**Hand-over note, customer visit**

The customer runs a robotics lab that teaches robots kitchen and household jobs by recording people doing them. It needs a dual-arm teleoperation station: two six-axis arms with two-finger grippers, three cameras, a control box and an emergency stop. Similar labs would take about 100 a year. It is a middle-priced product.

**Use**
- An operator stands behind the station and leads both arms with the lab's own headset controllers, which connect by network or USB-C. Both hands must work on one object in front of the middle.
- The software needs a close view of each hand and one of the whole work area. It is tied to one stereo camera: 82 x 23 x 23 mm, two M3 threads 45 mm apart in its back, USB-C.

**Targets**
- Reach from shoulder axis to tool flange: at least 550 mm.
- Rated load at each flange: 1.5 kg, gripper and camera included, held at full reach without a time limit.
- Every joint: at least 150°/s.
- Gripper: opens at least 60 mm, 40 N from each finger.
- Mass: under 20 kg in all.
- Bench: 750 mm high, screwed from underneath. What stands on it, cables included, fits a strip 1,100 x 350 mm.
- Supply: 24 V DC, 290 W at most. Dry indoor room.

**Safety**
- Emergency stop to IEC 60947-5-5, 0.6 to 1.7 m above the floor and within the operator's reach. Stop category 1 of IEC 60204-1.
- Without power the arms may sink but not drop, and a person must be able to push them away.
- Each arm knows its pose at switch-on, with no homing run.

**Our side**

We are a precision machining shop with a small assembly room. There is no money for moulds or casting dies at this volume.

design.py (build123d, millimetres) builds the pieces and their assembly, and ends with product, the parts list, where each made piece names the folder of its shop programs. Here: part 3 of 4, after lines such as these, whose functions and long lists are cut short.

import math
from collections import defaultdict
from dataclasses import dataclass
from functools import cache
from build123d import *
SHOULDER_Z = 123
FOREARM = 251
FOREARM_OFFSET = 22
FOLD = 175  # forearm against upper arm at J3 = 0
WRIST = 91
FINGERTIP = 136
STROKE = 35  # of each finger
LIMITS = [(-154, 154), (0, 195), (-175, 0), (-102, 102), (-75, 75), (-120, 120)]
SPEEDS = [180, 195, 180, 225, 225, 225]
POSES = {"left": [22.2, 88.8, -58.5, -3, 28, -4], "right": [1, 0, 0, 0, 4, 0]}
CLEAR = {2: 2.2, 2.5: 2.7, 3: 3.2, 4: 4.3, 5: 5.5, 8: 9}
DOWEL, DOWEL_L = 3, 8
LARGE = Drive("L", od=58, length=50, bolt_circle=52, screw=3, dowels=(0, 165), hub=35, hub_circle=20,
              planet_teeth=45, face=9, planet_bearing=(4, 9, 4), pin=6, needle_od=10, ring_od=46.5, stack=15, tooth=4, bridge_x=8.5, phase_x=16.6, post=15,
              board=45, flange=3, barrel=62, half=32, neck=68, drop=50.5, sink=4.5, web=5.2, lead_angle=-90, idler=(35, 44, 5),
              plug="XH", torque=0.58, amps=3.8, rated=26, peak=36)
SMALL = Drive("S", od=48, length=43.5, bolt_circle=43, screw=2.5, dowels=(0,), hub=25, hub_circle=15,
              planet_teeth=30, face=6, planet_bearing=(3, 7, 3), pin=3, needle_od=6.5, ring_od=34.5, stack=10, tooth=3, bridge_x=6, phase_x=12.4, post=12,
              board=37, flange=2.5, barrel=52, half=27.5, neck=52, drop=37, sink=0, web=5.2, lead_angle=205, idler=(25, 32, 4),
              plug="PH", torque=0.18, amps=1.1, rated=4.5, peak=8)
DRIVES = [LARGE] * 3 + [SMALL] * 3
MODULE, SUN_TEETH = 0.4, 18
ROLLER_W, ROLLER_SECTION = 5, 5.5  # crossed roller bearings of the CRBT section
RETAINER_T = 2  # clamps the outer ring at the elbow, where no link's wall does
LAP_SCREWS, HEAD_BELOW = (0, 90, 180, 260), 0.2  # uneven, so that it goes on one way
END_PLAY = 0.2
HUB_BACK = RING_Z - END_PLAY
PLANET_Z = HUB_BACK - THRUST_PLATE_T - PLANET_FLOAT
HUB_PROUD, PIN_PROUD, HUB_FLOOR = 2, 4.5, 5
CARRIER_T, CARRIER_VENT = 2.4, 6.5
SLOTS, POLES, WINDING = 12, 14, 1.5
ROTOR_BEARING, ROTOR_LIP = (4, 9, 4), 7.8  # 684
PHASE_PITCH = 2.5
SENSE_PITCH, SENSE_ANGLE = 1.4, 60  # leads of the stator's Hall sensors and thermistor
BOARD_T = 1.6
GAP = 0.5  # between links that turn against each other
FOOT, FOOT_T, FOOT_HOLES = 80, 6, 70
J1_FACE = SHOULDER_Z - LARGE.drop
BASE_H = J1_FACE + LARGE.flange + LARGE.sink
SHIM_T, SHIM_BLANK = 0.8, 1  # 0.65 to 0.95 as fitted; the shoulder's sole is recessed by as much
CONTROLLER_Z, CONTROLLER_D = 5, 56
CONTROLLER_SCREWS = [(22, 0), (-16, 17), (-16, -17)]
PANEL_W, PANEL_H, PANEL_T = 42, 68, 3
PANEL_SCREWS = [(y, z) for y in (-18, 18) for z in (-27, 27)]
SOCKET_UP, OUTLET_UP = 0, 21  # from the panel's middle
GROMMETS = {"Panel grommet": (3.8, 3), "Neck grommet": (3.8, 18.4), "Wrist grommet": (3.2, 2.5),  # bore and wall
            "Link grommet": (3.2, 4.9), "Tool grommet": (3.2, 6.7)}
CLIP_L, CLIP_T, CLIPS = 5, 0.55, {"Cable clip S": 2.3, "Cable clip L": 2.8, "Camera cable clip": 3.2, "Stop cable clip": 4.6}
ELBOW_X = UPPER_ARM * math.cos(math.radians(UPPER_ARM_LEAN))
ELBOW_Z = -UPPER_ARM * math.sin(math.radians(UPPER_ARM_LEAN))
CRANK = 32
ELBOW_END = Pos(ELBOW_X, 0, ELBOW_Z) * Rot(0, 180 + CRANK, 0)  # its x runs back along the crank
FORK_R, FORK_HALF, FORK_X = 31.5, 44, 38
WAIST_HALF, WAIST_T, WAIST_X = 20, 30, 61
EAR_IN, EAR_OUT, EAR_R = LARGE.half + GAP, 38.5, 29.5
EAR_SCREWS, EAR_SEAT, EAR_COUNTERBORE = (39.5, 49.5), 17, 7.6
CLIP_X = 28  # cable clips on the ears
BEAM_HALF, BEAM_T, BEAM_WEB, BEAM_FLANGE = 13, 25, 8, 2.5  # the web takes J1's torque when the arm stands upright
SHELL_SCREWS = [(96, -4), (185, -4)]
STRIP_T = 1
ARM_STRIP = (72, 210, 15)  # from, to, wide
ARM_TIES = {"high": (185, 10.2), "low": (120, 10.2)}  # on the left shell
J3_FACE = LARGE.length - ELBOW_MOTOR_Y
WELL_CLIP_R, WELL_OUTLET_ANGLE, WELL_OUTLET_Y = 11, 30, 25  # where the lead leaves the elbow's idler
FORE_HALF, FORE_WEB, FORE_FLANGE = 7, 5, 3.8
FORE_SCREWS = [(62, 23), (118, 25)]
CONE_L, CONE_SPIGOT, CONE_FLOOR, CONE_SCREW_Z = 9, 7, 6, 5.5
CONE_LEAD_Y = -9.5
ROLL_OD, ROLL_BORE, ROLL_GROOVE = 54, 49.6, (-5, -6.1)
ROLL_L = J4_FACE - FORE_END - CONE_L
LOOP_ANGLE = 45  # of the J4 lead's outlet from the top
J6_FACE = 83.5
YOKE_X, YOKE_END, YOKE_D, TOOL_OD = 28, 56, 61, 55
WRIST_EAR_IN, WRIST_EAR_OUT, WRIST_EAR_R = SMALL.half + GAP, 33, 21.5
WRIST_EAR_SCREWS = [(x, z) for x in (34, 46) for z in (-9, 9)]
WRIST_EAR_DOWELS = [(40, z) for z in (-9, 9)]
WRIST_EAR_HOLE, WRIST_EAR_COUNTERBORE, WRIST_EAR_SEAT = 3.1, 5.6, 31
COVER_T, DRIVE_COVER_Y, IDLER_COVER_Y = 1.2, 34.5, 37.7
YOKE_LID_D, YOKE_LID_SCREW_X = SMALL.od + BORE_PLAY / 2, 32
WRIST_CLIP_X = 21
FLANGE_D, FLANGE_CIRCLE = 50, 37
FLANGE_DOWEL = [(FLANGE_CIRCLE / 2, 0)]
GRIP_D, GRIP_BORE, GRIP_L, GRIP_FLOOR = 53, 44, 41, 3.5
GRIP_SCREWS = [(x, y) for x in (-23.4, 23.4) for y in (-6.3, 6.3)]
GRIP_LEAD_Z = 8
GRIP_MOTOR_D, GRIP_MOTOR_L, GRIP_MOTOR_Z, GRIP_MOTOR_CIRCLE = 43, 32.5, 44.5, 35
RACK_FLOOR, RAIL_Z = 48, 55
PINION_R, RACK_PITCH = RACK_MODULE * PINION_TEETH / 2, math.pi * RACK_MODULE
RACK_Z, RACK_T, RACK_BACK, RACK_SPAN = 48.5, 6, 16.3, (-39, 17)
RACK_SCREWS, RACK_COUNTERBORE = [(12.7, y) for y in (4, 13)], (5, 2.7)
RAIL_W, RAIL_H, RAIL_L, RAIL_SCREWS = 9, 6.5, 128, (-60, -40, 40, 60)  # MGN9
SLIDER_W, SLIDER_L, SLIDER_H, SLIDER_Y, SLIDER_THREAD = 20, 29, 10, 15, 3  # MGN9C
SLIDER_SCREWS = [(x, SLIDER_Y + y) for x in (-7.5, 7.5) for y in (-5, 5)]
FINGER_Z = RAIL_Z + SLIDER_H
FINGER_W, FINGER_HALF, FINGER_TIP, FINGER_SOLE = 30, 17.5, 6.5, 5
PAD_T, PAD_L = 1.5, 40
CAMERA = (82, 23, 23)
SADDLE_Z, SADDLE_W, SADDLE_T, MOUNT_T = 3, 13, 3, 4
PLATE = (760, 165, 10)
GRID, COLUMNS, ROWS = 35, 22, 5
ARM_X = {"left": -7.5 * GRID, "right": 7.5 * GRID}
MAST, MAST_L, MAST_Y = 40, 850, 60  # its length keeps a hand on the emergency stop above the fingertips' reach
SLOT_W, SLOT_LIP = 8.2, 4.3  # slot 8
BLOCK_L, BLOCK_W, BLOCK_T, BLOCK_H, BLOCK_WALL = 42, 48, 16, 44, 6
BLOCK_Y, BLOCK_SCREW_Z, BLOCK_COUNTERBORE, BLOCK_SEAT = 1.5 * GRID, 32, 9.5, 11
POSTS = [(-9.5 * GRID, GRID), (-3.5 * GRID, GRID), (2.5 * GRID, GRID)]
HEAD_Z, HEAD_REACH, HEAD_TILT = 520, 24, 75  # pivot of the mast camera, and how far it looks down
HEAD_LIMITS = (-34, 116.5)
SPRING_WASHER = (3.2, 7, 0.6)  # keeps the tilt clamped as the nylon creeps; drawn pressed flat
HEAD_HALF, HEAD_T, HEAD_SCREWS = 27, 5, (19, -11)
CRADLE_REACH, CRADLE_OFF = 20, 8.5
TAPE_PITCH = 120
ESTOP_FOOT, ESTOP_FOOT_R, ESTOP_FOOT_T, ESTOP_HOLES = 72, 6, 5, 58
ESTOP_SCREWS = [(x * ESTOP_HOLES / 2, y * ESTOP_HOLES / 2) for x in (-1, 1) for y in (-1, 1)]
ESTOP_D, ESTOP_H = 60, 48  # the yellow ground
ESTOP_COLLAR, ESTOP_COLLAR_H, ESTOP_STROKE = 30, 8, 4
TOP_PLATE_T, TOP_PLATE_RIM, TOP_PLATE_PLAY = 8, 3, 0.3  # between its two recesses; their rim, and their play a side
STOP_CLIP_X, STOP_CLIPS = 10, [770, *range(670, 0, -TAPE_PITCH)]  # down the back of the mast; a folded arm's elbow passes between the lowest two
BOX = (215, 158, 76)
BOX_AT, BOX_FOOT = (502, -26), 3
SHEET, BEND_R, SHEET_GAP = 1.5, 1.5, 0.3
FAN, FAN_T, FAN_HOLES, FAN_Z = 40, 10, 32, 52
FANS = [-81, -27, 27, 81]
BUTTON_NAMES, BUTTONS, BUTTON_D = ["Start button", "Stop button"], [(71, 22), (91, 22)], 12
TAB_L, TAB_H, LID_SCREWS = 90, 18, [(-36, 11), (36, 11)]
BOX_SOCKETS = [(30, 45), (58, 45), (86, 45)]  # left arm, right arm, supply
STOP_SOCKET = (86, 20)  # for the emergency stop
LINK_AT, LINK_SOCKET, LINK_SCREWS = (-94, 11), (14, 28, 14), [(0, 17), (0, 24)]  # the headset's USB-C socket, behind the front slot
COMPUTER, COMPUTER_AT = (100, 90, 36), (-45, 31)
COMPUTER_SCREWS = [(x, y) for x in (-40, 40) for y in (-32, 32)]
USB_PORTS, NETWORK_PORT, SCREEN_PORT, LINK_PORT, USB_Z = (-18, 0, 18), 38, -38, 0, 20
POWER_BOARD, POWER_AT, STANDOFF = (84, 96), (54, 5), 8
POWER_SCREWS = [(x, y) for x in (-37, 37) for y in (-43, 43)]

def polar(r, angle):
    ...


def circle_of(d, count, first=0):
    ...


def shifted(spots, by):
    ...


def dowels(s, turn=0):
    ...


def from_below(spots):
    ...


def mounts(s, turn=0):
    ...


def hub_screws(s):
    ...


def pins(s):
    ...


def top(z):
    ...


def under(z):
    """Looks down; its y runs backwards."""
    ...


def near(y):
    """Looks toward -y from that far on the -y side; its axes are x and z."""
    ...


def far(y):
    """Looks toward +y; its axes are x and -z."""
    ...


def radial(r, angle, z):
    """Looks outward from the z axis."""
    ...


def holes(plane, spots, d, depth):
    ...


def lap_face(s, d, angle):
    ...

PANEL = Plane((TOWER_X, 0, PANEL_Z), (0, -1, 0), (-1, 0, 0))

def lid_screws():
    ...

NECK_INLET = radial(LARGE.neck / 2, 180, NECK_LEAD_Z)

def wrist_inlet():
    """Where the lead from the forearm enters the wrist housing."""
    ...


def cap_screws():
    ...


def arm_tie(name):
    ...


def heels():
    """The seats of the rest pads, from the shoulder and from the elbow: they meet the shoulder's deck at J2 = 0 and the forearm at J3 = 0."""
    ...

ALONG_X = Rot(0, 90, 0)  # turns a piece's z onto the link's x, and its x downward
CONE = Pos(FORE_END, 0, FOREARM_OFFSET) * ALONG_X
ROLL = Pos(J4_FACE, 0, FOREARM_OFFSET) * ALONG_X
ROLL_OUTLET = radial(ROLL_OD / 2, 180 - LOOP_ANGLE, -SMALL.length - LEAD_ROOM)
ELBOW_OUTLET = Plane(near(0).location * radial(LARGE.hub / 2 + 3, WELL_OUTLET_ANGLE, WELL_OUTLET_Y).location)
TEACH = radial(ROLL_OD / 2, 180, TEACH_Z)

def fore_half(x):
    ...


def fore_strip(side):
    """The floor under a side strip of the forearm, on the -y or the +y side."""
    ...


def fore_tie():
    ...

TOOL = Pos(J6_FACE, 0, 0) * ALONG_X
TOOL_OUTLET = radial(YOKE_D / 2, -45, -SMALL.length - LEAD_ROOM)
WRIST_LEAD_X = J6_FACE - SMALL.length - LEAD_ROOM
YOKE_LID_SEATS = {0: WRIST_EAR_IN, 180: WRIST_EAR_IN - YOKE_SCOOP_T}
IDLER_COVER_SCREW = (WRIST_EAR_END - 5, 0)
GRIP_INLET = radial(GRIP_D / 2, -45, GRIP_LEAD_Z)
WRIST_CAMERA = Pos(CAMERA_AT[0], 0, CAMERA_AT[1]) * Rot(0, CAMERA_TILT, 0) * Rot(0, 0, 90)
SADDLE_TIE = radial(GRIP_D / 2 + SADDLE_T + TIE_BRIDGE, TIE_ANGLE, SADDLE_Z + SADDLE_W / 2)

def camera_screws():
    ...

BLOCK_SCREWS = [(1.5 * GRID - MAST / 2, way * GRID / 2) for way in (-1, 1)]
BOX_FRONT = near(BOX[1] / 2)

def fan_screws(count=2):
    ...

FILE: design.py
def make_power_board():
    with BuildPart() as part:
        with BuildSketch():
            RectangleRounded(*POWER_BOARD, 2)
        extrude(amount=BOARD_T)
        holes(top(BOARD_T), POWER_SCREWS, CLEAR[3], BOARD_T)
    return part.part


# ================================================================ assembly
PLACES, BODIES, HOLDS = defaultdict(list), defaultdict(list, frame=[]), {}
JOINS, JOINTS, COUPLES, STOPS, MOTORS, TOOLS, HARNESSES = [], [], [], [], [], [], []
UP, DOWN, NEAR, FAR, AHEAD = (0, 0, 1), (0, 0, -1), (0, -1, 0), (0, 1, 0), (1, 0, 0)
FLIP = Rot(180, 0, 0)
FLANKS = [("right", -1, near), ("left", 1, far)]
TABLE_TOP = Pos(0, 0, PLATE[2])
BOX_PLACE = Pos(*BOX_AT, BOX_FOOT)
LINK_PLACE = BOX_PLACE * Pos(LINK_AT[0], -BOX[1] / 2, SHEET)


def point(frame, x=0, y=0, z=0):
    return [round(v, 3) for v in (frame * Pos(x, y, z)).position]


def way(frame, direction):
    return [round(v, 6) for v in ((frame * Pos(direction)).position - frame.position).normalized()]


def put(piece, place, body="frame", **joins):
    """Places one copy, joins it to others, and gives its name."""
    PLACES[piece].append(place)
    copy = f"{piece}-{len(PLACES[piece])}"
    BODIES[body].append(copy)
    JOINS.extend([copy, other, how] for how, other in joins.items())
    return copy


def put_all(piece, face, spots, body="frame", **joins):
    return [put(piece, face * Pos(x, y), body, **joins) for x, y in spots]


def step(copies, frame, direction, travel):
    return {"put": [copies] if isinstance(copies, str) else copies, "from": way(frame, direction), "travel": travel}


def screws(piece, face, spots, body="frame", travel=25):
    return step(put_all(piece, face, spots, body), face, UP, travel)


def fit(piece, place, body="frame", travel=20, **joins):
    """One copy that goes in down its own z."""
    return step(put(piece, place, body, **joins), place, UP, travel)


def clip(name, piece, face, body, on):
    """Sticks a clip to a face, and notes it as a hold for the wiring."""
    copy = put(piece, face, body, glue=on)
    HOLDS[name] = {"by": copy, "at": point(face, z=CLIP_T + CLIPS[piece] / 2), "along": way(face, AHEAD)}
    return step(copy, face, UP, 10)


def group(name, first, *steps):
    return {"group": name, "steps": [{"put": [first] if isinstance(first, str) else first}, *steps]}


def last(piece):
    return f"{piece}-{len(PLACES[piece])}"


def link_frames(side):
    """Base, shoulder, upper arm, forearm, both wrist links and the flange: x ahead, y along the pitch axes."""
    q = POSES[side]
    frames = [TABLE_TOP * Pos(ARM_X[side], 0) * Rot(0, 0, -90)]
    for move in (Pos(0, 0, SHOULDER_Z) * Rot(0, 0, q[0]), Rot(0, q[1] - 180, 0), Pos(ELBOW_X, 0, ELBOW_Z) * Rot(0, FOLD + q[2], 0),
                 Pos(FOREARM, 0, FOREARM_OFFSET) * Rot(q[3], 0, 0), Rot(0, q[4], 0), Pos(WRIST, 0, 0) * Rot(q[5], 0, 0)):
        frames.append(frames[-1] * move)
    return frames


def link_names(side):
    return ["frame", *(f"{side} {link}" for link in ("shoulder", "upper arm", "forearm", "wrist", "tool housing", "gripper"))]


def cartridge_faces(f):
    """For each joint, its cartridge's face on the link that holds it, and on the link that it turns."""
    def in_barrel(s):
        return near(s.half - s.flange).location

    return [(f[0] * Pos(0, 0, J1_FACE) * Rot(0, 0, 180), f[1] * Pos(0, 0, -LARGE.drop)),
            (f[1] * in_barrel(LARGE) * Rot(0, 0, LARGE.lead_angle), f[2] * in_barrel(LARGE)),
            (f[2] * ELBOW_END * near(J3_FACE).location, f[3] * near(J3_FACE).location),
            (f[3] * ROLL * Rot(0, 0, 180 - LOOP_ANGLE), f[4] * ALONG_X * Pos(0, 0, -SMALL.drop)),
            (f[4] * ALONG_X * in_barrel(SMALL) * Rot(0, 0, SMALL.lead_angle), f[5] * in_barrel(SMALL)),
            (f[5] * TOOL * Rot(0, 0, 90), f[6] * Pos(J6_FACE - WRIST, 0, 0) * ALONG_X)]

def cartridge(side, n):
    """Joint n of an arm: its hinge, its two planetary stages and its motor; gives the steps that build it."""
    s, name, frames = DRIVES[n], f"{side} J{n + 1}", link_frames(side)
    (case, hub), (fixed, output) = cartridge_faces(frames)[n], link_names(side)[n:n + 2]
    axis, angle = way(frames[n + 1], (UP, FAR, FAR, AHEAD, FAR, AHEAD)[n]), POSES[side][n]
    x, y, _ = way(case.inverse() * hub, AHEAD)
    turned = math.degrees(math.atan2(y, x))
    phase = s.planet_teeth % 2 * 180 / SUN_TEETH
    carried = turned * s.stage + phase
    cage, spindle = case * Rot(0, 0, carried), case * Rot(0, 0, carried * s.stage + phase)
    carrier, rotor = f"{name} carrier", f"{name} rotor"

    def own(piece, place, body, **joins):
        return put(f"{piece} {s.tag}", place, body, **joins)

    def hinge(body, on, place):
        JOINTS.append({"name": body, "type": "hinge", "on": on, "moves": body, "at": point(place), "axis": axis})

    def mesh(follows, drive, ratio, *between):
        COUPLES.append({"follows": follows, "drive": drive, "ratio": ratio, "between": list(between), "planet": True})

    def planets(piece, stage, joint, body, place, angle, z):
        """Each wheel of a stage, with its place and its body."""
        wheels, ratio = [], -s.ring_teeth / s.planet_teeth
        for k in range(3):
            planet = f"{name} planet {stage}{'abc'[k]}"
            at = place * Rot(0, 0, 120 * k) * Pos(s.orbit, 0, z) * Rot(0, 0, 180 / s.planet_teeth + ratio * angle)
            wheels.append((own(piece, at, planet), at, planet))
            hinge(planet, body, at * Pos(0, 0, -s.face / 4))
            mesh(planet, joint, ratio, wheels[-1][0], ring)
        return wheels

    JOINTS.append({"name": name, "type": "hinge", "on": fixed, "moves": output, "at": point(case, z=-ROLLER_W / 2), "axis": axis,
                   "range": [end - angle for end in LIMITS[n]]})
    hinge(carrier, fixed, case * Pos(0, 0, s.carrier_z))
    hinge(rotor, fixed, case * Pos(0, 0, s.post_z))
    housing, front = own("Motor housing", case, fixed), own("Bearing housing", case, fixed)
    ring = own("Ring gear", case, fixed, glue=front)
    shaft = own("Sun shaft", spindle, rotor)
    bell = own("Rotor disc", spindle * Pos(0, 0, s.disc_z), rotor, press=shaft)
    magnets, stator = own("Magnet ring", spindle, rotor, glue=bell), own("Stator", case, fixed, glue=housing)
    balls = [[put("Rotor bearing outer", case * Pos(0, 0, z), fixed, press=housing), put("Rotor bearing inner", case * Pos(0, 0, z), rotor, press=shaft)]
             for z in (s.lip_z, s.post_z - ROTOR_BEARING[2])]
    spacers = [put(f"{ring} spacer", case * Pos(0, 0, s.lip_z + ROTOR_BEARING[2]), body, glue=on)
               for ring, body, on in (("Outer", fixed, housing), ("Inner", rotor, shaft))]
    plate, flange = own("First carrier", cage, carrier), own("Output carrier", hub, output)
    sun = own("Second sun", cage, carrier, press=plate)
    rollers = [own("Roller bearing outer", case, fixed, press=front), own("Roller bearing inner", hub, output, press=flange)]
    slow = planets("Planet", 2, name, output, hub, turned, PLANET_Z)
    slow_sets = [group(planet, wheel, step(own("Needle bearing", at, planet, press=wheel), case, UP, 12)) for wheel, at, planet in slow]
    mesh(carrier, name, s.stage, sun, slow[0][0])
    fast = planets("First planet", 1, carrier, carrier, cage, carried, s.first_planet_z)
    studs = [own("Planet pin", at * under(CARRIER_T + END_PLAY).location, carrier, press=plate) for _, at, _ in fast]
    fast_sets = [group(planet, wheel, step([own("Planet bearing outer", at * FLIP, planet, press=wheel),
                                            own("Planet bearing inner", at * FLIP, carrier, press=stud)], case, UP, 8))
                 for (wheel, at, planet), stud in zip(fast, studs)]
    mesh(rotor, carrier, s.stage, shaft, fast[0][0])
    MOTORS.append({"joint": name, "by": [stator, magnets], "rated": s.rated, "peak": s.peak, "speed": SPEEDS[n], "brake": False})
    rod = own("Encoder rod", hub * Pos(0, 0, s.magnet_z), output, glue=flange)
    cup = put("Magnet cup", hub * Pos(0, 0, s.magnet_z), output, glue=rod)
    back = case * under(-s.length).location
    cooling = [fit("Heat pad", back, fixed, glue=housing)] if s is LARGE else []
    if n == 2:  # the elbow's cartridge is held by its rear face
        keying = [step(put_all("Dowel", case * Pos(0, 0, -s.length - DOWEL_L / 2), dowels(s), fixed, press=housing), case, DOWN, 10),
                  fit("Bearing retainer", case, fixed), screws("Sunk screw M3x8", case * Pos(0, 0, RETAINER_T), mounts(s), fixed)]
    else:
        keying = [step(put_all("Dowel", case * Pos(0, 0, s.flange - GAP - DOWEL_L), dowels(s), fixed, press=front), case, UP, 10)]
    return fast_sets + slow_sets + [
        group(f"{name} rotor set", shaft, step(bell, case, DOWN, 25), step(magnets, case, DOWN, 25)),
        group(f"{name} first stage", plate, step(sun, case, UP, 10), step(studs, case, DOWN, 10),
              *(step(f"@{planet}", case, DOWN, 8) for _, _, planet in fast)),
        group(f"{name} second stage", flange, step(own("Thrust plate", hub * under(HUB_BACK).location, output), case, DOWN, 10),
              *(step(f"@{planet}", case, DOWN, 10) for _, _, planet in slow),
              step(put_all(f"Output pin {s.tag}", hub * Pos(0, 0, s.head_z), pins(s), output, press=flange), case, DOWN, 25)),
        group(f"{name} gearbox", front, step(ring, case, DOWN, 25), step(rollers, case, UP, 10), step(f"@{name} second stage", case, DOWN, 32),
              step(rod, case, DOWN, 30), step(f"@{name} first stage", case, DOWN, s.length),
              step(own("Grease shield", case * Pos(0, 0, s.back_z), fixed, glue=front), case, DOWN, 30)),
        group(name, housing, *(step(copy, case, UP, 30) for copy in (balls[0], *spacers, balls[1], stator, f"@{name} rotor set")),
              step(f"@{name} gearbox", case, UP, 35),
              *(fit("Sunk screw M2.5x5", case * lap_face(s, s.od - 2 * HEAD_BELOW, angle).location, fixed) for angle in LAP_SCREWS),
              step(cup, case, DOWN, 10), fit("Encoder magnet", hub * under(s.magnet_z).location, output, glue=cup), *keying, *cooling,
              fit(f"Driver board {s.tag}", back, fixed), screws("Screw M2x5", back * Pos(0, 0, BOARD_T), s.board_screws, fixed)),
    ]


def hub_fastening(side, n, travel, kind="Screw"):
    s, hub = DRIVES[n], cartridge_faces(link_frames(side))[n][1]
    return screws(f"{kind} M{s.screw}x8", hub * Pos(0, 0, HUB_FLOOR), hub_screws(s), link_names(side)[n + 1], travel)


def case_fastening(side, n, travel, below=0):
    """A cartridge goes into its link from behind on its dowels, and is screwed through the front wall."""
    s, case = DRIVES[n], cartridge_faces(link_frames(side))[n][0]
    return [step(f"@{side} J{n + 1}", case, DOWN, travel),
            screws(f"Sunk screw M{s.screw}x8", case * Pos(0, 0, s.flange - below), mounts(s), link_names(side)[n])]


def barrel_joint(side, n, piece, place):
    """The shoulder or the wrist housing, with cartridge n in it."""
    s, case = DRIVES[n], cartridge_faces(link_frames(side))[n][0]
    body, back = link_names(side)[n], case * under(-s.length).location
    return [fit(piece, place, body), hub_fastening(side, n - 1, 90), *case_fastening(side, n, 75),
            fit(f"Barrel cover {s.tag}", place, body, glue=last(piece)), fit(f"Idler cap {s.tag}", back, body),
            screws(f"Sunk screw M{s.screw}x16", back * Pos(0, 0, s.cap_h), mounts(s), body)]


def idler(s, place, stub, stub_body, ear_body):
    """The inner ring is pressed on its stub; the ear slides over the outer ring, which floats."""
    return step([put(f"Idler inner {s.tag}", place, stub_body, press=stub), put(f"Idler outer {s.tag}", place, ear_body)], place, UP, 15)


def build_base(side):
    f = link_frames(side)[0]
    panel = f * PANEL.location
    outside, thrust = panel * Pos(0, 0, PANEL_T), f * Pos(0, 0, BASE_H - LARGE.sink + SHIM_T)
    return [
        group(f"{side} lid", put("Base lid", f), fit("Controller board", f * Pos(0, 0, CONTROLLER_Z)),
              screws("Screw M2.5x6", f * Pos(0, 0, CONTROLLER_Z + BOARD_T), CONTROLLER_SCREWS)),
        group(f"{side} panel", put("Base panel", panel), fit("Panel socket", outside * Pos(0, SOCKET_UP)), fit("Panel nut", panel * Pos(0, SOCKET_UP) * FLIP),
              fit("Panel grommet", outside * Pos(0, OUTLET_UP), press=last("Base panel"))),
        group(f"{side} base", put("Base", f), *case_fastening(side, 0, 90, HEAD_BELOW), step(f"@{side} lid", f, DOWN, 20),
              screws("Sunk screw M2.5x6", f * FLIP, lid_screws()), step(f"@{side} panel", panel, UP, 20),
              screws("Button screw M2.5x8", outside, PANEL_SCREWS), fit("Thrust shim", thrust * Pos(0, 0, -SHIM_T)),
              step([put("Thrust bearing", thrust), put("Thrust washer", thrust, link_names(side)[1])], f, UP, 10)),
        step(f"@{side} base", f, UP, 30), screws("Screw M5x14", f * Pos(0, 0, FOOT_T), circle_of(FOOT_HOLES * math.sqrt(2), 4, 45), travel=100),
        fit("Round plug", outside * Pos(0, SOCKET_UP, 4)),
    ]


def build_forearm(side):
    f, body = link_frames(side)[3], link_names(side)[3]
    cone, roll = f * CONE, f * ROLL
    housing, forearm = put("Roll housing", roll, body), put("Forearm", f, body)
    steps = [step(f"@{side} J3", f, FAR, 60), hub_fastening(side, 2, 30, "Sunk screw"), fit("Forearm cone", cone, body),
             clip(f"{side} floor", "Cable clip L", f * near(J3_FACE + HUB_FLOOR).location * Pos(-WELL_CLIP_R, 0) * Rot(0, 0, 90), body, forearm),
             screws("Screw M4x12", cone * Pos(0, 0, CONE_FLOOR), circle_of(2 * CONE_SCREW_Z, 2), body, 30), step(f"@{side} roll", roll, UP, 20),
             *(fit("Sunk screw M2.5x6", roll * radial(ROLL_OD / 2, angle, CONE_SPIGOT / 2 - ROLL_L).location, body) for angle in range(0, 360, 90)),
             fit("Button bezel", roll * TEACH.location, body, glue=housing), step(put("Elbow cover", f, body, glue=forearm), f, NEAR, 75)]
    for hand, sign, flank in FLANKS:
        shell = put(f"Forearm shell {hand}", f, body)
        seats = [f * Pos(x, 0, z) * flank(fore_half(x) - STRIP_T - 0.2).location for x, z in FORE_SCREWS]
        steps += [step(shell, f, (0, sign, 0), 50), step([put("Sunk screw M2.5x12", at, body) for at in seats], f, (0, sign, 0), 40),
                  fit("Forearm strip", f * fore_strip(sign), body, glue=shell)]
    return [group(f"{side} roll", housing, *case_fastening(side, 3, 75), fit("Teach button", roll * TEACH.location, body),
                  fit("Wrist grommet", roll * ROLL_OUTLET.location, body, press=housing)),
            group(f"{side} forearm", forearm, fit("Link grommet", f * ELBOW_OUTLET.location, body, press=forearm), *steps)]


def build_upper_arm(side):
    f, links = link_frames(side), link_names(side)
    body, elbow = links[2], f[2] * ELBOW_END
    forks = [f[2], f[2] * FLIP, elbow, elbow * FLIP]
    steps = [*barrel_joint(side, 1, "Shoulder", f[1]), fit("Neck grommet", f[1] * NECK_INLET.location, links[1], 25, press=last("Shoulder"))]
    ears = [put(piece, fork, body) for piece, fork in zip(("Drive ear", "Idler ear", "Idler ear", "Motor ear"), forks)]
    bolts = [screws("Screw M4x16", fork * near(EAR_SEAT).location, [(x, 0) for x in EAR_SCREWS], body, 45) for fork in forks]
    roll, forearm = build_forearm(side)
    forearm["steps"].append(idler(LARGE, f[3] * near(EAR_IN).location, last("Forearm"), links[3], body))
    beam = put("Upper beam", f[2], body)
    pads = [fit("Rest pad", fork * heel, body, glue=beam) for fork, heel in zip((f[2], elbow), heels())]
    STOPS.extend({"joint": f"{side} J{n + 1}", "at": -POSES[side][n], "between": [*rest["put"], last(link)]}
                 for n, rest, link in zip((1, 2), pads, ("Shoulder", "Forearm")))
    return steps + [
        group(f"{side} beam", beam, *pads), idler(LARGE, f[1] * far(EAR_IN).location, last("Idler cap L"), links[1], body),
        step(ears[0], f[2], NEAR, 30), hub_fastening(side, 1, 25), step(f"@{side} beam", f[2], FAR, 60), bolts[0],
        step(ears[1], f[2], FAR, 30), bolts[1], step(ears[2], f[2], NEAR, 40), bolts[2],
        roll, forearm, step(f"@{side} forearm", f[2], FAR, 80), step(ears[3], f[2], FAR, 30), bolts[3],
        screws("Screw M3x10", forks[3] * near(EAR_OUT).location, mounts(LARGE), body),
        *(clip(f"{side} {name}", "Cable clip L", forks[k] * near(EAR_OUT).location * Pos(CLIP_X, z), body, ears[k])
          for name, k, z in (("shoulder", 1, 0), ("motor in", 3, 7), ("motor out", 3, -7), ("elbow", 2, 0))),
    ]


def build_wrist(side):
    f, links = link_frames(side), link_names(side)
    tool, hub = f[5] * TOOL, cartridge_faces(f)[5][1]
    steps = [*barrel_joint(side, 4, "Wrist housing", f[4] * ALONG_X),
             fit("Wrist grommet", f[4] * ALONG_X * wrist_inlet().location, links[4], press=last("Wrist housing"))]
    forks = [f[5], f[5] * FLIP]
    ears = [put(piece, fork, links[5]) for piece, fork in zip(("Wrist drive ear", "Wrist idler ear"), forks)]
    bolts = [screws("Button screw M2.5x8", fork * near(WRIST_EAR_SEAT).location, WRIST_EAR_SCREWS, links[5]) for fork in forks]
    return steps + [
        idler(SMALL, f[4] * far(WRIST_EAR_IN).location, last("Idler cap S"), links[4], links[5]),
        step(ears[0], f[5], NEAR, 20), hub_fastening(side, 4, 20),
        group(f"{side} tool", put("Tool housing", tool, links[5]), *case_fastening(side, 5, 65),
              fit("Tool grommet", tool * TOOL_OUTLET.location, links[5], press=last("Tool housing")),
              fit("Link grommet", tool * radial(WRIST_EAR_IN, 90, WRIST_LEAD_X - J6_FACE).location, links[5], press=last("Tool housing")),
              step(put("Yoke lid", tool * Pos(0, 0, YOKE_X - J6_FACE), links[5]), tool, DOWN, 15),
              *(fit("Button screw M2.5x8", tool * radial(r, angle, YOKE_LID_SCREW_X - J6_FACE).location, links[5]) for angle, r in YOKE_LID_SEATS.items()),
              step(put_all("Dowel", f[5] * near(WRIST_EAR_IN - DOWEL_L / 2).location, WRIST_EAR_DOWELS, links[5], press=last("Tool housing")), f[5], NEAR, 10)),
        step(f"@{side} tool", f[5], FAR, 65), bolts[0], step(ears[1], f[5], FAR, 20), bolts[1],
        clip(f"{side} wrist", "Cable clip S", forks[1] * near(WRIST_EAR_OUT).location * Pos(WRIST_CLIP_X, 0), links[5], ears[1]),
        group(f"{side} flange", put("Tool flange", hub, links[6]),
              step(put_all("Dowel", hub * Pos(0, 0, SMALL.flange + GAP), FLANGE_DOWEL, links[6], press=last("Tool flange")), hub, UP, 10)),
        step(f"@{side} flange", hub, UP, 20), hub_fastening(side, 5, 20),
    ]


def build_covers(side):
    f, links = link_frames(side), link_names(side)
    steps = []
    for hand, sign, flank in FLANKS:
        shell, floor = put(f"Upper shell {hand}", f[2], links[2]), f[2] * flank(WAIST_HALF - STRIP_T).location
        steps += [step(shell, f[2], (0, sign, 0), 50), screws("Sunk screw M2.5x12", floor, [(x, -sign * z) for x, z in SHELL_SCREWS], links[2], 40),
                  fit("Upper arm strip", floor * Pos(ARM_STRIP[0], 0), links[2], glue=shell)]
        for fork in (f[2], f[2] * ELBOW_END):
            steps += [fit("Joint cap", fork * flank(EAR_OUT).location, links[2]),
                      screws("Sunk screw M2x8", fork * flank(FORK_HALF).location, cap_screws(), links[2]),
                      step(put("Fork cover", fork if sign > 0 else fork * FLIP, links[2], glue=shell), f[2], (0, sign, 0), 30)]
    for piece, fork, outside, spot in (("Wrist drive cover", f[5], DRIVE_COVER_Y, (0, 0)), ("Wrist idler cover", f[5] * FLIP, IDLER_COVER_Y, IDLER_COVER_SCREW)):
        screw = "Button screw M2.5x8" if outside == IDLER_COVER_Y else "Button screw M2.5x6"
        steps += [step(put(piece, fork, links[5]), fork, NEAR, 20), screws(screw, fork * near(outside).location, [spot], links[5])]
    return [*steps, clip(f"{side} plate", "Camera cable clip", f[0] * Pos(5.5 - PLATE[1] / 2, 2.5 * GRID) * Rot(0, 0, 90), "frame", "Plate-1")]


def camera_on(place, body):
    camera = put("Camera", place, body)
    return [step([camera, put("Camera window", place, body)], place, UP, 30),
            screws("Button screw M3x8", place * under(-MOUNT_T).location, camera_screws(), body)]


def build_gripper(side):
    g, body, name = link_frames(side)[6] * ALONG_X, link_names(side)[6], f"{side} grip"
    shell, cross = put("Gripper shell", g, body), put("Crosspiece", g, body)
    motor = [put("Gripper motor", g * Pos(0, 0, GRIP_MOTOR_Z), body), put("Gripper motor shaft", g * Pos(0, 0, GRIP_MOTOR_Z), f"{side} pinion")]
    pinion = put("Pinion", g * Pos(0, 0, RACK_Z), f"{side} pinion", glue=motor[1])
    JOINTS.append({"name": name, "type": "hinge", "on": body, "moves": f"{side} pinion", "at": point(g, z=GRIP_MOTOR_Z), "axis": way(g, UP),
                   "range": [0, math.degrees(STROKE / PINION_R)]})
    MOTORS.append({"joint": name, "by": motor, "rated": 0.6, "peak": 0.75, "speed": 720, "brake": False})
    # The rated load at the flange includes gripper and camera; here it is carried on top of them
    TOOLS.append({"on": last("Tool flange"), "at": point(g), "payload_kg": 1.5})
    steps = [step(motor, g, DOWN, 25), screws("Sunk screw M3x8", g * Pos(0, 0, RACK_FLOOR), circle_of(GRIP_MOTOR_CIRCLE, 4, 45), body),
             step(pinion, g, UP, 20), step(f"@{side} rail", g, UP, 20),
             screws("Screw M3x8", g * Pos(0, 0, RAIL_Z + RAIL_H - 3.5), [(0, y) for y in RAIL_SCREWS], body)]
    rail, jaws = group(f"{side} rail", put("Rail", g * Pos(0, 0, RAIL_Z), body)), []
    for k, jaw in enumerate((g, g * Rot(0, 0, 180)), 1):
        moves = f"{side} finger {k}"
        slider, finger, rack = put("Slider", jaw * Pos(0, 0, RAIL_Z), moves), put("Finger", jaw, moves), put("Rack", jaw * Pos(0, 0, RACK_Z), moves)
        JOINTS.append({"name": moves, "type": "slide", "on": body, "moves": moves, "at": point(jaw, 0, SLIDER_Y, RAIL_Z), "axis": way(jaw, FAR), "range": [0, STROKE]})
        COUPLES.append({"follows": moves, "drive": name, "ratio": math.radians(PINION_R), "between": [rack, pinion]})
        STOPS.append({"joint": moves, "at": STROKE, "between": [slider, cross]})
        jaws.append(group(moves, finger, fit("Finger pad", jaw * Plane((0, PAD_T, FINGERTIP - PAD_L), UP, NEAR).location, moves, glue=finger)))
        rail["steps"] += [step(slider, jaw, FAR, 70), step(f"@{moves}", jaw, AHEAD, 30),
                          screws("Screw M3x8", jaw * Pos(0, 0, FINGER_Z + FINGER_SOLE), SLIDER_SCREWS, moves, 80), step(rack, jaw, DOWN, 20),
                          screws("Screw M2.5x8", jaw * under(RACK_Z + RACK_COUNTERBORE[1]).location, from_below(RACK_SCREWS), moves)]
    pads = len(PLACES["Finger pad"])
    STOPS.append({"joint": name, "at": 0, "between": [f"Finger pad-{pads - 1}", f"Finger pad-{pads}"]})
    lugs = [g * radial(GRIP_D / 2 + SADDLE_T + 1.5, angle, SADDLE_Z + SADDLE_W / 2).location for angle in (90, 270)]
    return [step(shell, g, UP, 10), screws("Button screw M3x8", g * Pos(0, 0, GRIP_FLOOR), circle_of(FLANGE_CIRCLE, 4, 45), body, 50),
            fit("Link grommet", g * GRIP_INLET.location, body, press=shell),
            *jaws, rail, group(f"{side} hand", cross, *steps), step(f"@{side} hand", g, UP, 45),
            screws("Screw M2.5x12", g * Pos(0, 0, RACK_FLOOR), GRIP_SCREWS, body, 40),
            group(f"{side} camera", put("Camera bracket", g, body), *camera_on(g * WRIST_CAMERA, body)),
            step(f"@{side} camera", g, (-1, 0, 0), 40), *(fit("Button screw M3x8", lug, body) for lug in lugs)]


def build_arm(side):
    return [*(s for n in range(6) for s in cartridge(side, n)), *build_base(side), *build_upper_arm(side), *build_wrist(side),
            *build_covers(side), *build_gripper(side)]


HEAD = Pos(0, MAST_Y - MAST / 2 - HEAD_REACH, HEAD_Z)
CRADLE = HEAD * Rot(90 + HEAD_TILT, 0, 0)
MAST_CAMERA = CRADLE * Pos(0, CRADLE_OFF, CRADLE_REACH) * Rot(0, 0, 180)
MAST_TOP = TABLE_TOP * Pos(0, MAST_Y, MAST_L)
ESTOP = MAST_TOP * Pos(0, 0, TOP_PLATE_T)


def build_mast():
    mast, here = TABLE_TOP * Pos(0, MAST_Y), Location()
    sides = [mast * radial(MAST / 2, angle, BLOCK_SCREW_Z).location for angle in (0, 180)]
    fronts = [mast * radial(MAST / 2, 270, HEAD_Z - PLATE[2] + z).location for z in HEAD_SCREWS[::-1]]
    nuts = [put("Slot nut", face * Pos(0, 0, -SLOT_LIP) * Rot(0, 0, 90)) for face in sides + fronts]
    angles = [TABLE_TOP * Pos(0, BLOCK_Y) * Rot(0, 0, angle) * Pos(MAST / 2, 0) for angle in (0, 180)]
    pivots = [CRADLE * radial(HEAD_HALF, angle, 0).location for angle in (0, 180)]
    steps = [step(nuts[:2], here, DOWN, 50), step(nuts[2:], here, UP, 400)]
    for angle, face in zip(angles, sides):
        steps += [step(put("Mast angle", angle), angle, AHEAD, 20), fit("Screw M5x16", face * Pos(0, 0, BLOCK_WALL), travel=60)]
    steps += [fit("Mast top plate", MAST_TOP), fit("Sunk screw M8x25", ESTOP * Pos(0, 0, -HEAD_BELOW), travel=30)]  # with medium thread locker
    cradle = put("Camera cradle", CRADLE, "head")
    inserts = [fit("Insert", pivot, "head", press=cradle) for pivot in pivots]
    clamps = [fit(piece, pivot * Pos(0, 0, HEAD_T + z), "head") for pivot in pivots for piece, z in (("Spring washer", 0), ("Screw M3x10", SPRING_WASHER[2]))]
    tilts = [end - HEAD_TILT for end in HEAD_LIMITS]
    JOINTS.append({"name": "head tilt", "type": "hinge", "on": "frame", "moves": "head", "at": point(HEAD), "axis": AHEAD, "range": tilts,
                   "holds_by": [last("Spring washer"), "Mast bracket-1"]})
    STOPS.extend({"joint": "head tilt", "at": end, "between": [cradle, "Mast bracket-1"]} for end in tilts)
    return [group("mast", put("Mast", mast), *steps), step("@mast", here, UP, 30),
            *(screws("Screw M5x20", angle * Pos(0, 0, BLOCK_SEAT), BLOCK_SCREWS, travel=60) for angle in angles),
            step(put("Mast bracket", HEAD), here, NEAR, 30), step([put("Screw M5x14", face * Pos(0, 0, HEAD_T)) for face in fronts], here, NEAR, 60),
            group("head", cradle, *inserts, *camera_on(MAST_CAMERA, "head")), step("@head", CRADLE, UP, 25), *clamps,
            screws("Post", TABLE_TOP, POSTS),
            *(clip(f"mast {name}", "Camera cable clip", mast * Pos(0, 10) * radial(MAST / 2, 180, z).location, "frame", "Mast-1")
              for name, z in (("high", 400), ("low", 100)))]


def build_emergency_stop():
    name, back = "emergency stop", TABLE_TOP * Pos(STOP_CLIP_X, MAST_Y)
    case, mushroom = put("Emergency stop case", ESTOP), put("Emergency stop mushroom", ESTOP, name)
    JOINTS.append({"name": name, "type": "slide", "on": "frame", "moves": name, "at": point(ESTOP, z=ESTOP_H + ESTOP_COLLAR_H / 2), "axis": UP,
                   "range": [-ESTOP_STROKE, 0], "holds_by": [mushroom, case]})
    STOPS.extend({"joint": name, "at": end, "between": [mushroom, case]} for end in (-ESTOP_STROKE, 0))
    return [step([case, mushroom], ESTOP, UP, 20), screws("Screw M4x12", ESTOP * Pos(0, 0, ESTOP_FOOT_T), ESTOP_SCREWS),
            *(clip(f"stop clip {k}", "Stop cable clip", back * radial(MAST / 2, 90, z).location, "frame", "Mast-1") for k, z in enumerate(STOP_CLIPS, 1))]


def box_socket(x, z):
    return BOX_PLACE * Pos(x, 0, z) * far(BOX[1] / 2).location


def build_box():
    b = BOX_PLACE
    tray, front, board = put("Box tray", b), b * BOX_FRONT.location, b * Pos(*POWER_AT, STANDOFF)
    behind_fans, corners = front * Pos(0, 0, -SHEET - FAN_T), [spot for x in FANS for spot in shifted(fan_screws(), (x, FAN_Z))]
    walls = [b * Rot(0, 0, angle) * Plane.YZ.offset(BOX[0] / 2).location for angle in (0, 180)]
    steps = [step(put_all("Clinch nut", wall * Pos(0, 0, -2 * SHEET) * Rot(0, 180, 0), LID_SCREWS, press=tray), wall, DOWN, 10) for wall in walls]
    steps += [step(put_all("Standoff", b * Pos(POWER_AT), POWER_SCREWS, press=tray), b, DOWN, 15),
              fit("Power board", board, travel=80), screws("Button screw M3x6", board * Pos(0, 0, BOARD_T), POWER_SCREWS, travel=80),
              step(put_all("Fan", behind_fans, [(x, FAN_Z) for x in FANS]), b, UP, 50),
              screws("Button screw M3x16", front, corners), step([put("Lock nut", behind_fans * Pos(spot) * FLIP) for spot in corners], b, FAR, 10),
              *(fit(piece, front * Pos(spot)) for piece, spot in zip(BUTTON_NAMES, BUTTONS)),
              step(put_all("Panel nut", front * Pos(0, 0, -SHEET - 3), BUTTONS), b, FAR, 18)]
    for piece, spot in (*(("Panel socket", spot) for spot in BOX_SOCKETS), ("Stop socket", STOP_SOCKET)):
        socket = box_socket(*spot)
        steps += [fit(piece, socket), step(put("Panel nut", socket * Pos(0, 0, -SHEET - 3)), socket, DOWN, 15)]
    steps += [{"put": [put("Link socket", LINK_PLACE)], "path": [[0, 30, 0], [0, 0, 80]]},
              screws("Button screw M3x6", LINK_PLACE * under(-SHEET).location, from_below(LINK_SCREWS))]
    steps += [fit("Computer", b * Pos(*COMPUTER_AT, SHEET), travel=80), screws("Button screw M3x6", b * Pos(COMPUTER_AT) * FLIP, COMPUTER_SCREWS),
              step(put_all("Foot", b, [(x * (BOX[0] / 2 - 12), y * (BOX[1] / 2 - 10)) for x in (-1, 1) for y in (-1, 1)], glue=tray), b, DOWN, 10),
              step(put("Box lid", b * under(BOX[2]).location), b, UP, 80), *(screws("Button screw M3x6", wall, LID_SCREWS) for wall in walls),
              *(fit("Round plug", box_socket(*spot) * Pos(0, 0, 4)) for spot in BOX_SOCKETS), fit("Stop plug", box_socket(*STOP_SOCKET) * Pos(0, 0, 4))]
    return [group("box", tray, *steps), step("@box", b, UP, 30)]


# ================================================================ wiring
# 24 V, 12 A from a desk supply that limits its own current: box socket 3 -> power board J1. There is no mains in the station.
#   Through relays K1 and K2 in series (16 A DC each) and a 7.5 A fuse each: 24 V, 5 A to each arm, on AWG18 and 0.75 mm2.
#   Through a 3 A fuse, on AWG24: the computer (1.7 A), which starts with the supply.
#   Through a 1.5 A fuse, on AWG28: four fans (0.05 A each) and the stop loop, which feeds the relays' coils.
#   That loop (0.06 A) runs through the box's stop button, then by power board J10, the stop socket and the stop cable through the emergency stop.
#   Either button opens it, and so does a pulled plug or a broken core. The computer sees it and halts both arms under power in 0.3 s;
#   a capacitor holds the relays for 0.5 to 1 s, and then both drop, whatever the computer does (stop category 1 of IEC 60204-1).
#   Releasing the mushroom starts nothing: only the start button closes them again, after a precharge, and not if either has welded.
#   The box's two outlets and its stop socket have sockets, and its inlet and the arms' have pins; all six are drawn alike
# Hand poses come in and pictures go out by the network cable, or by the headset's cable in the front socket.
# In an arm: panel socket -> controller J1, where a chopper puts braking energy into 9 ohms from 26.4 V (77 W).
#   Controller J2 feeds the J1 driver, and J3 the chain J2 -> J3 -> J4 -> J5 -> J6 -> gripper, through a 3 A time-lag fuse each (XH, AWG24).
#   The large drivers pass the rail on through a 2 A time-lag fuse, from an XH inlet to an EH outlet, so that their two leads cannot be swapped.
#   The small drivers' two sockets lie in parallel (PH, AWG26). Each link carries 24 V, ground and the CAN pair, twisted.
#   The chain takes 1.4 A holding full load at full reach; the controller holds the arm to 5 A for the half second of speeding up.
#   The pair ends in 120 ohms on the controller and in the gripper motor.
# Each driver makes its own 3.3 V, feeds its stator by three leads (7.5 A at peak), and reads the rotor's angle and its heat by a ribbon.
#   Its encoder faces the magnet on the output's rod, so a joint knows its angle at switch-on in any pose.
#   There are no holding brakes. Without power all six drivers short their windings: under the rated load the shoulder sinks at about
#   20 degrees a second and the wrist at 30. The gripper's motor is then limp, and only its gearing's friction holds the fingers.
# The teach button and its lamp hang on the J4 driver. The cameras take 5 V, 0.7 A each from the computer's USB ports.
SENSE = [("+3V3", "red"), ("HALLA", "yellow"), ("HALLB", "green"), ("HEAT", "white"), ("GND", "black")]
BUS = [("+24V", "red"), ("GND", "black"), ("CANH", "yellow"), ("CANL", "blue")]
CAMERA_LOOPS = {"left": (370, 425), "right": (370, 435)}  # over the wrist and over the shoulder


def socket_on(copy, by, frame, **more):
    return {"on": copy, "by": by, "at": point(frame), "out": way(frame, UP), "row": way(frame, FAR), **more}


def header(board, ref, **more):
    return {"board": board, "ref": ref, **more}


def tie(copy, frame, at, **more):
    return {"tie": copy, "at": point(frame, *at), "along": way(frame, AHEAD), **more}


def tape(copy, frame, at, direction=AHEAD, **more):
    return {"by": "tape", "on": copy, "at": point(frame, *at), "along": way(frame, direction), **more}


def along(frame, *spots):
    return [point(frame, *spot) for spot in spots]


def coil(frame, r, angles, ys):
    """Points of a helix about a pitch axis, which winds and unwinds as the joint turns."""
    count = round(abs(angles[1] - angles[0]) / 45)
    turns = [(polar(r, angles[0] + (angles[1] - angles[0]) * k / count), ys[0] + (ys[1] - ys[0]) * k / count) for k in range(count + 1)]
    return [point(frame, x, y, z) for (x, z), y in turns]


def harness(name, after, ends, holds, runs, **leads):
    HARNESSES.append({"name": name, "ends": ends, "holds": holds, "runs": runs, **leads, **({"after": after} if after else {})})


def bus_harness(name, after, ends, holds, runs, wires):
    """Its wires are twisted from end to end, under the braid too."""
    harness(name, after, ends, holds, [run if "cover" in run else {"via": run, "cover": "twisted"} for run in runs], wires=wires)


def bus_wires(power, signal, amps, nets=None):
    return [[nets[k] if nets else net, f"a.{k + 1}", f"b.{k + 1}", f"AWG{power if k < 2 else signal} {colour} silicone", amps if k < 2 else 0.05]
            for k, (net, colour) in enumerate(BUS)]


def fused(rail):
    """The bus's nets, where its supply starts behind a fuse."""
    return [f"{rail}>+24V", *(net for net, _ in BUS[1:])]


def clips(owner, *names):
    return {name: HOLDS[f"{owner} {name}"] for name in names}

def wire_arm(side, arm):
    f, q = link_frames(side), POSES[side]
    elbow, wrist, g = f[2] * ELBOW_END, f[4] * ALONG_X, f[6] * ALONG_X
    panel, roll, tool = f[0] * PANEL.location * Pos(0, 0, PANEL_T), f[3] * ROLL, f[5] * TOOL
    drivers = [f"Driver board {s.tag}-{3 * arm + n % 3 + 1}" for n, s in enumerate(DRIVES)]

    def own(piece, k=1):
        return f"{piece}-{len(PLACES[piece]) // 2 * arm + k}"

    def bus_in(n, **more):
        return header(drivers[n - 1], "J1", keyed="marked IN", **more)

    def bus_out(n, **more):
        return header(drivers[n - 1], "J2", keyed="marked OUT", **more)

    def grommet(piece, k, face):
        return {"by": own(piece, k), "at": point(face, z=0.35 - GROMMETS[piece][1] / 2), "along": way(face, UP)}

    for n, (s, (case, _)) in enumerate(zip(DRIVES, cartridge_faces(f))):
        leads = case * Pos(s.phase_x + 1, 0) * under(s.iron_z - s.stack - WINDING).location
        harness(f"{side} J{n + 1} phases", drivers[n],
                {"a": socket_on(own(f"Stator {s.tag}", n % 3 + 1), "lead", leads * Rot(0, 0, 180), pitch=PHASE_PITCH),
                 "b": header(drivers[n], "J3", out=way(case, DOWN if s is LARGE else AHEAD))}, {},
                [["a", 23, point(case, s.phase_x + 4.2, 0, -s.length), "b"]],
                wires=[[net, f"a.{k}", f"b.{k}", f"AWG{24 if s is LARGE else 26} {colour} PTFE", s.amps]
                       for k, net, colour in ((1, "U", "brown"), (2, "V", "black"), (3, "W", "grey"))])
        leads = case * Rot(0, 0, SENSE_ANGLE) * case.inverse() * leads
        harness(f"{side} J{n + 1} sensors", drivers[n],
                {"a": socket_on(own(f"Stator {s.tag}", n % 3 + 1), "lead", leads * Rot(0, 0, 180), pitch=1),
                 "b": header(drivers[n], "J5", out=way(case, DOWN if s is LARGE else (*polar(1, SENSE_ANGLE), 0)))}, {},
                [["a", 20 if s is LARGE else 12, point(case, *polar(s.phase_x + 3.8, SENSE_ANGLE), -s.length), "b"]],
                cables=[{"kind": "ribbon 5-way 0.635 pitch", "from": "a", "to": "b",
                         "cores": [[net, str(k), str(k), colour, 0.01] for k, (net, colour) in enumerate(SENSE, 1)]}])
    controller, lid = own("Controller board"), f"@{side} lid"
    cups = socket_on(f"Panel socket-{arm + 1}", "solder", panel * Pos(0, SOCKET_UP, -7) * FLIP * Rot(0, 0, 90), pitch=2)
    # Soldered to the socket once its nut is tight, and plugged in through the bay before the panel shuts it
    harness(f"{side} inlet", lid, {"a": cups, "b": header(controller, "J1")}, {}, [["a", 42, *along(f[0], (-35, -4, 37)), "b"]],
            wires=bus_wires(18, 22, 5, ["VIN", "GND", "HOSTH", "HOSTL"]))
    bus_harness(f"{side} bus to J1", f"@{side} J1", {"a": header(controller, "J2", keyed="marked J1", after=lid), "b": bus_in(1)}, {},
                [["a", 46, *along(f[0], (-31, -7, 22)), "b"]], wires=bus_wires(24, 28, 1.5, fused("BASE")))
    bus_harness(f"{side} bus to J2", lid, {"a": header(controller, "J3", keyed="marked J2"), "b": bus_in(2, fitted_in_place=True, after=f"@{side} J2")},
                {"panel": grommet("Panel grommet", 1, panel * Pos(0, OUTLET_UP)), "neck": grommet("Neck grommet", 1, f[1] * NECK_INLET.location)},
                [["a", 65, *along(f[0], (-36, 5, 50), (-44, 0, 62)), "panel"],
                 {"via": ["panel", 255, *along(f[0], (-100, 0, 45), (-145, 0, 55), (-145, 0, 85), (-90, 0, 92)), "neck"], "cover": "braid"},
                 ["neck", 80, *along(f[1], (-4, 7, -34), (0, 18, -33), (0, 26, -27), (6, 26.7, -12)), "b"]],
                wires=bus_wires(22, 28, 3, fused("CHAIN")))
    bus_harness(f"{side} bus J2 to J3", own("Cable clip L", 5), {"a": bus_out(2), "b": bus_in(3)},
                clips(side, "shoulder", "motor in") | {name: tape(own("Upper beam"), f[2], (x, BEAM_HALF + 1.5, 11)) for name, x in (("low", 80), ("high", 170))},
                [["a", 126, *coil(f[1], 11, (240, 835 - q[1]), (29, 39)), "shoulder", 60, *along(f[2], (38, 39.5, 3), (58, 19, 8)), "low", 91, "high",
                  110, *along(elbow, (60, 17, -7), (38, 39.5, -7)), "motor in", 33, "b"]], wires=bus_wires(24, 28, 1.8, fused("CHAIN")))
    crank = 180 - FOLD + CRANK - q[2]
    bus_harness(f"{side} bus J3 to J4", own("Teach button"), {"a": bus_out(3, fitted_in_place=True, after=own("Cable clip L", 5)), "b": bus_in(4)},
                clips(side, "motor out", "elbow", "floor")
                | {"well": grommet("Link grommet", 1, f[3] * ELBOW_OUTLET.location),
                   "window": tape(own("Upper beam"), f[2], (204, 0, -8.4), NEAR),
                   "beam": tie(own("Forearm"), f[3], (90, -FORE_HALF - 1.8, 13), after=f"@{side} roll")},
                [["a", 38, "motor out", 82, *along(elbow, (38, 39.5, 7), (60, 17, 7)), point(f[2], 214, 15.5, -5), "window", 82, point(f[2], 214, -15.5, -5),
                  *along(elbow, (60, -17, 7), (38, -39.5, 3)), "elbow", 158, point(elbow, 15, -39.5, -3),
                  *coil(f[3], WELL_CLIP_R, (-crank - 55, -810), (-37, -28)), "floor", 37, "well",
                  80, *along(f[3], (29, -20.3, 16), (42, -11, 15), (62, -9.5, 14)), "beam"],
                 {"via": ["beam", 115, *along(f[3], (118, -9.3, 17), (135, -9.5, 21), (149, CONE_LEAD_Y, 22), (158, -4, 36), (165, 4, 38)), "b"],
                  "cover": "braid"}],
                wires=bus_wires(24, 28, 1.6, fused("CHAIN")))
    harness(f"{side} teach button", own("Teach button"),
            {"a": socket_on(own("Teach button"), "lead", roll * TEACH.location * Pos(0, 0, -6) * FLIP, pitch=1.5), "b": header(drivers[3], "J4")}, {},
            [["a", 45, *along(f[3], (156, -3, 30), (153, -8, 17)), "b"]],
            wires=[[net, f"a.{k}", f"b.{k}", f"AWG30 {colour} PTFE", 0.01] for k, net, colour in ((1, "TEACH", "white"), (2, "LAMP", "green"), (3, "GND", "black"))])
    outlet, inlet = roll * ROLL_OUTLET.location, wrist * wrist_inlet().location
    bus_harness(f"{side} bus J4 to J5", own("Wrist grommet"), {"a": bus_out(4), "b": bus_in(5, fitted_in_place=True, after=own("Wrist grommet", 2))},
                {"out": grommet("Wrist grommet", 1, outlet), "in": grommet("Wrist grommet", 2, inlet)},
                [["a", 29, "out"], {"via": ["out", 150, point(outlet, z=30), point(inlet, z=30), "in"], "cover": "braid"}, ["in", 28, "b"]],
                wires=bus_wires(26, 30, 1.2))
    bus_harness(f"{side} bus J5 to J6", own("Tool grommet"), {"a": bus_out(5, fitted_in_place=True, after=own("Cable clip S")), "b": bus_in(6)},
                clips(side, "wrist") | {"in": grommet("Link grommet", 2, f[5] * Pos(WRIST_LEAD_X, 0) * far(WRIST_EAR_IN).location)},
                [["a", 108, *coil(wrist, 8, (180, 745 - q[4]), (25, 33)), "wrist", 20, "in", 29, "b"]],
                wires=bus_wires(26, 30, 0.9))
    outlet, inlet = tool * TOOL_OUTLET.location, g * GRIP_INLET.location
    motor = socket_on(own("Gripper motor"), "JST PH 4", g * radial(0, -45, GRIP_LEAD_Z).location, fitted_in_place=True)
    spare = [point(g, *polar(15, angle), GRIP_LEAD_Z) for angle in range(10, 271, 65)]  # lets the motor be plugged in outside its shell
    bus_harness(f"{side} bus J6 to gripper", own("Tool grommet"), {"a": bus_out(6), "b": motor},
                {"out": grommet("Tool grommet", 1, outlet), "in": grommet("Link grommet", 3, inlet)},
                [["a", 33, "out"], {"via": ["out", 140, point(outlet, z=25), point(inlet, z=25), "in"], "cover": "braid"}, ["in", 100, *spare, "b"]],
                wires=bus_wires(26, 30, 0.6))


def round_plug(k):
    place = PLACES["Round plug"][k - 1]
    return {"on": f"Panel socket-{k}", "drawn": f"Round plug-{k}", "by": "M12 power 4", "at": point(place, z=32), "out": way(place, UP), "keyed": "labelled"}


def wire_box():
    b, board = BOX_PLACE, "Power board-1"
    cups = [socket_on(copy, "solder", box_socket(*spot) * Pos(0, 0, -7) * FLIP * Rot(0, 0, -90), pitch=2.2)
            for copy, spot in zip(("Panel socket-3", "Panel socket-4", "Panel socket-5", "Stop socket-1"), (*BOX_SOCKETS, STOP_SOCKET))]
    for k, net in enumerate(("LEFT", "RIGHT")):
        harness(f"box {net.lower()} outlet", "Computer-1", {"a": cups[k], "b": header(board, f"J{k + 2}", keyed="marked")}, {}, [["a", 50, "b"]],
                wires=bus_wires(18, 22, 5, [net, "GND", f"{net}H", f"{net}L"]))
    harness("box inlet", "Computer-1", {"a": cups[2] | {"pitch": 4}, "b": header(board, "J1")}, {}, [["a", 58, "b"]],
            wires=[["+24V", "a.1", "b.2", "AWG16 red silicone", 12], ["GND", "a.2", "b.1", "AWG16 black silicone", 12]])
    harness("box stop loop", "Computer-1", {"a": cups[3], "b": header(board, "J10")}, {}, [["a", 45, "b"]],
            wires=bus_wires(28, 28, 0.06, ["LOOP", "RUN", "", ""])[:2])
    link = b * Pos(COMPUTER_AT) * Pos(LINK_PORT, 0, SHEET + USB_Z) * near(COMPUTER[1] / 2).location
    harness("box link", "Computer-1", {"a": socket_on("Link socket-1", "lead", LINK_PLACE * Plane.YZ.offset(LINK_SOCKET[0] / 2).location * Pos(12, 9)),
                                       "b": socket_on("Computer-1", "USB-A", link * Rot(0, 0, 90), keyed="any port")}, {}, [["a", 62, "b"]],
            cables=[{"kind": "USB cable", "d": 3.2, "from": "a", "to": "b", "amps": 0.9}])
    port = b * Pos(COMPUTER_AT) * Pos(25, 0, 18) * near(COMPUTER[1] / 2).location
    leads = zip(["AUX", "GND", "LEFTH", "LEFTL", "RIGHTH", "RIGHTL", "ON", "RUN"], ["red", "black", "yellow", "blue", "orange", "violet", "white", "brown"])
    harness("box computer", "Computer-1", {"a": socket_on("Computer-1", "JST XH 8", port * Rot(0, 0, 90)), "b": header(board, "J4")}, {},
            [["a", 105, *along(b, (-12, -42, 30), (12, -30, 45)), "b"]],
            wires=[[net, f"a.{k}", f"b.{k}", f"AWG{24 if k < 3 else 28} {colour} silicone", 1.7 if k < 3 else 0.05] for k, (net, colour) in enumerate(leads, 1)])
    front = b * BOX_FRONT.location
    start, stop = (socket_on(f"{name}-1", "solder", front * Pos(x, z, -14) * FLIP, pitch=4) for name, (x, z) in zip(BUTTON_NAMES, BUTTONS))
    harness("box buttons", "Computer-1", {"a": header(board, "J5"), "start": start, "stop": stop}, {},
            [["a", 60, *along(b, (74, -42, 38)), "start"], ["a", 60, *along(b, (87, -40, 38)), "stop"]],
            wires=[[net, f"a.{k}", to, f"AWG28 {colour} silicone", 0.03] for k, (net, to, colour) in enumerate(
                (("CTRL", "stop.1", "red"), ("LOOP", "stop.2", "brown"), ("LATCH", "start.1", "white"), ("START", "start.2", "black")), 1)])
    for k, (x, length) in enumerate(zip(FANS, (125, 80, 50, 60))):
        lead = front * Pos(x + FAN_HOLES / 2, FAN_Z - FAN_HOLES / 2, -SHEET - FAN_T) * FLIP
        harness(f"box fan {k + 1}", "Computer-1", {"a": socket_on(f"Fan-{k + 1}", "lead", lead, pitch=1.2), "b": header(board, f"J{k + 6}", keyed="any fan fits")}, {},
                [["a", length, "b"]], wires=bus_wires(28, 28, 0.05, ["CTRL", "GND", "", ""])[:2])


def behind_plate(first, last, y, z):
    """Tapes along the plate's rear edge, and the run between them."""
    spots = range(first, last + 1, TAPE_PITCH)
    holds = {f"tape {k}": {"by": "tape", "on": "Plate-1", "at": [x, PLATE[1] / 2 + y, z], "along": AHEAD} for k, x in enumerate(spots, 1)}
    return holds, [word for name in holds for word in (TAPE_PITCH + 0.5, name)][1:]


def camera_cable(name, k, holds, run, turned=0):
    port = BOX_PLACE * Pos(COMPUTER_AT) * Pos(USB_PORTS[k], 0, SHEET + USB_Z) * far(COMPUTER[1] / 2).location
    socket = PLACES["Camera"][k] * Plane.YZ.offset(CAMERA[0] / 2).location * Pos(0, CAMERA[2] / 2) * Rot(0, 0, turned)
    ends = {"a": socket_on(f"Camera-{k + 1}", "USB-C", socket * Rot(0, 0, 90), exit=way(socket, NEAR)),
            "b": socket_on("Computer-1", "USB-A", port * Rot(0, 0, 90), keyed="any port")}
    harness(f"{name} camera cable", None, ends, holds, [["a", *run, "b"]],
            cables=[{"kind": "black high-flex torsion USB cable", "d": CLIPS["Camera cable clip"], "from": "a", "to": "b", "amps": 0.7}])


def wire_table():
    """The cables from the box run behind the plate."""
    tapes, taped = behind_plate(-130, 360, 3.2, 3.1)
    for k, (side, holds, run) in enumerate((("left", tapes, [185, [-215, 135, 35], *taped, 250, [480, 150, 40]]), ("right", {}, [385, [410, 175, 40]]))):
        harness(f"{side} arm cable", None, {"a": round_plug(k + 1), "b": round_plug(k + 3)}, holds, [["a", *run, "b"]],
                cables=[{"kind": "black 4x0.75 cable with a twisted pair", "d": 6, "from": "a", "to": "b",
                         "cores": [[net, str(pin), str(pin), colour, 5 if pin < 3 else 0.05] for pin, (net, colour) in enumerate(BUS, 1)]}])
    harness("supply cable", None, {"a": round_plug(5), "b": {"by": "open", "at": [BOX_AT[0] + BOX[0] / 2, 190, 3.5], "out": NEAR}}, {}, [["a", 120, "b"]],
            cables=[{"kind": "black 2x1.5 cable", "d": 6.5, "from": "a", "to": "b", "cores": [["+24V", "1", "1", "red", 12], ["GND", "2", "2", "black", 12]]}])
    port = BOX_PLACE * Pos(COMPUTER_AT) * Pos(NETWORK_PORT, 0, SHEET + USB_Z) * far(COMPUTER[1] / 2).location
    harness("network cable", None, {"a": socket_on("Computer-1", "RJ45", port * Rot(0, 0, 90)), "b": {"by": "open", "at": [BOX_AT[0], 190, 3], "out": NEAR}}, {},
            [["a", 125, "b"]], cables=[{"kind": "black Cat6", "d": 5.5, "from": "a", "to": "b", "amps": 0.05}])
    tapes, taped = behind_plate(-110, 370, 1.8, 8.2)
    for k, (side, holds, tail) in enumerate((("left", tapes, [67, [-145, 84, 13], *taped, 88]), ("right", {}, [160, [425, 120, 15]]))):
        f, (wrist_loop, shoulder_loop) = link_frames(side), CAMERA_LOOPS[side]
        off = CLIPS["Camera cable clip"] / 2 + 0.1
        straps = {"saddle": tie(f"Camera bracket-{k + 1}", f[6] * ALONG_X * SADDLE_TIE.location, (0, 0, off)),
                  "forearm": tie(f"Forearm shell left-{k + 1}", f[3] * fore_tie(), (0, 0, off)),
                  **{name: tie(f"Upper shell left-{k + 1}", f[2] * arm_tie(name), (0, 0, off)) for name in ARM_TIES}}
        camera_cable(side, k, straps | clips(side, "plate") | holds,
                     [75, "saddle", wrist_loop, *along(f[5], (55, 50, 30), (20, 62, 10)), *along(f[3], (200, 60, -10), (145, 34, 14)), "forearm",
                      240, *along(f[3], (45, 45, 12), (5, 66, -8)), *along(f[2], (240, 52, -15)), "high", 66, "low",
                      shoulder_loop, *along(f[2], (60, 48, 0), (0, 75, 0)), *along(f[0], (-60, 95, 105), (-125, 60, 70), (-110, 40, 15)),
                      "plate", *tail], turned=-90)
    tapes, taped = behind_plate(70, 310, -1.6, PLATE[2] + 1.8)
    camera_cable("mast", 2, clips("mast", "high", "low") | tapes, [170, "high", 301, "low", 185, [-22, 95, 45], [20, 98, 15], *taped, 235, [440, 135, 15]], turned=90)
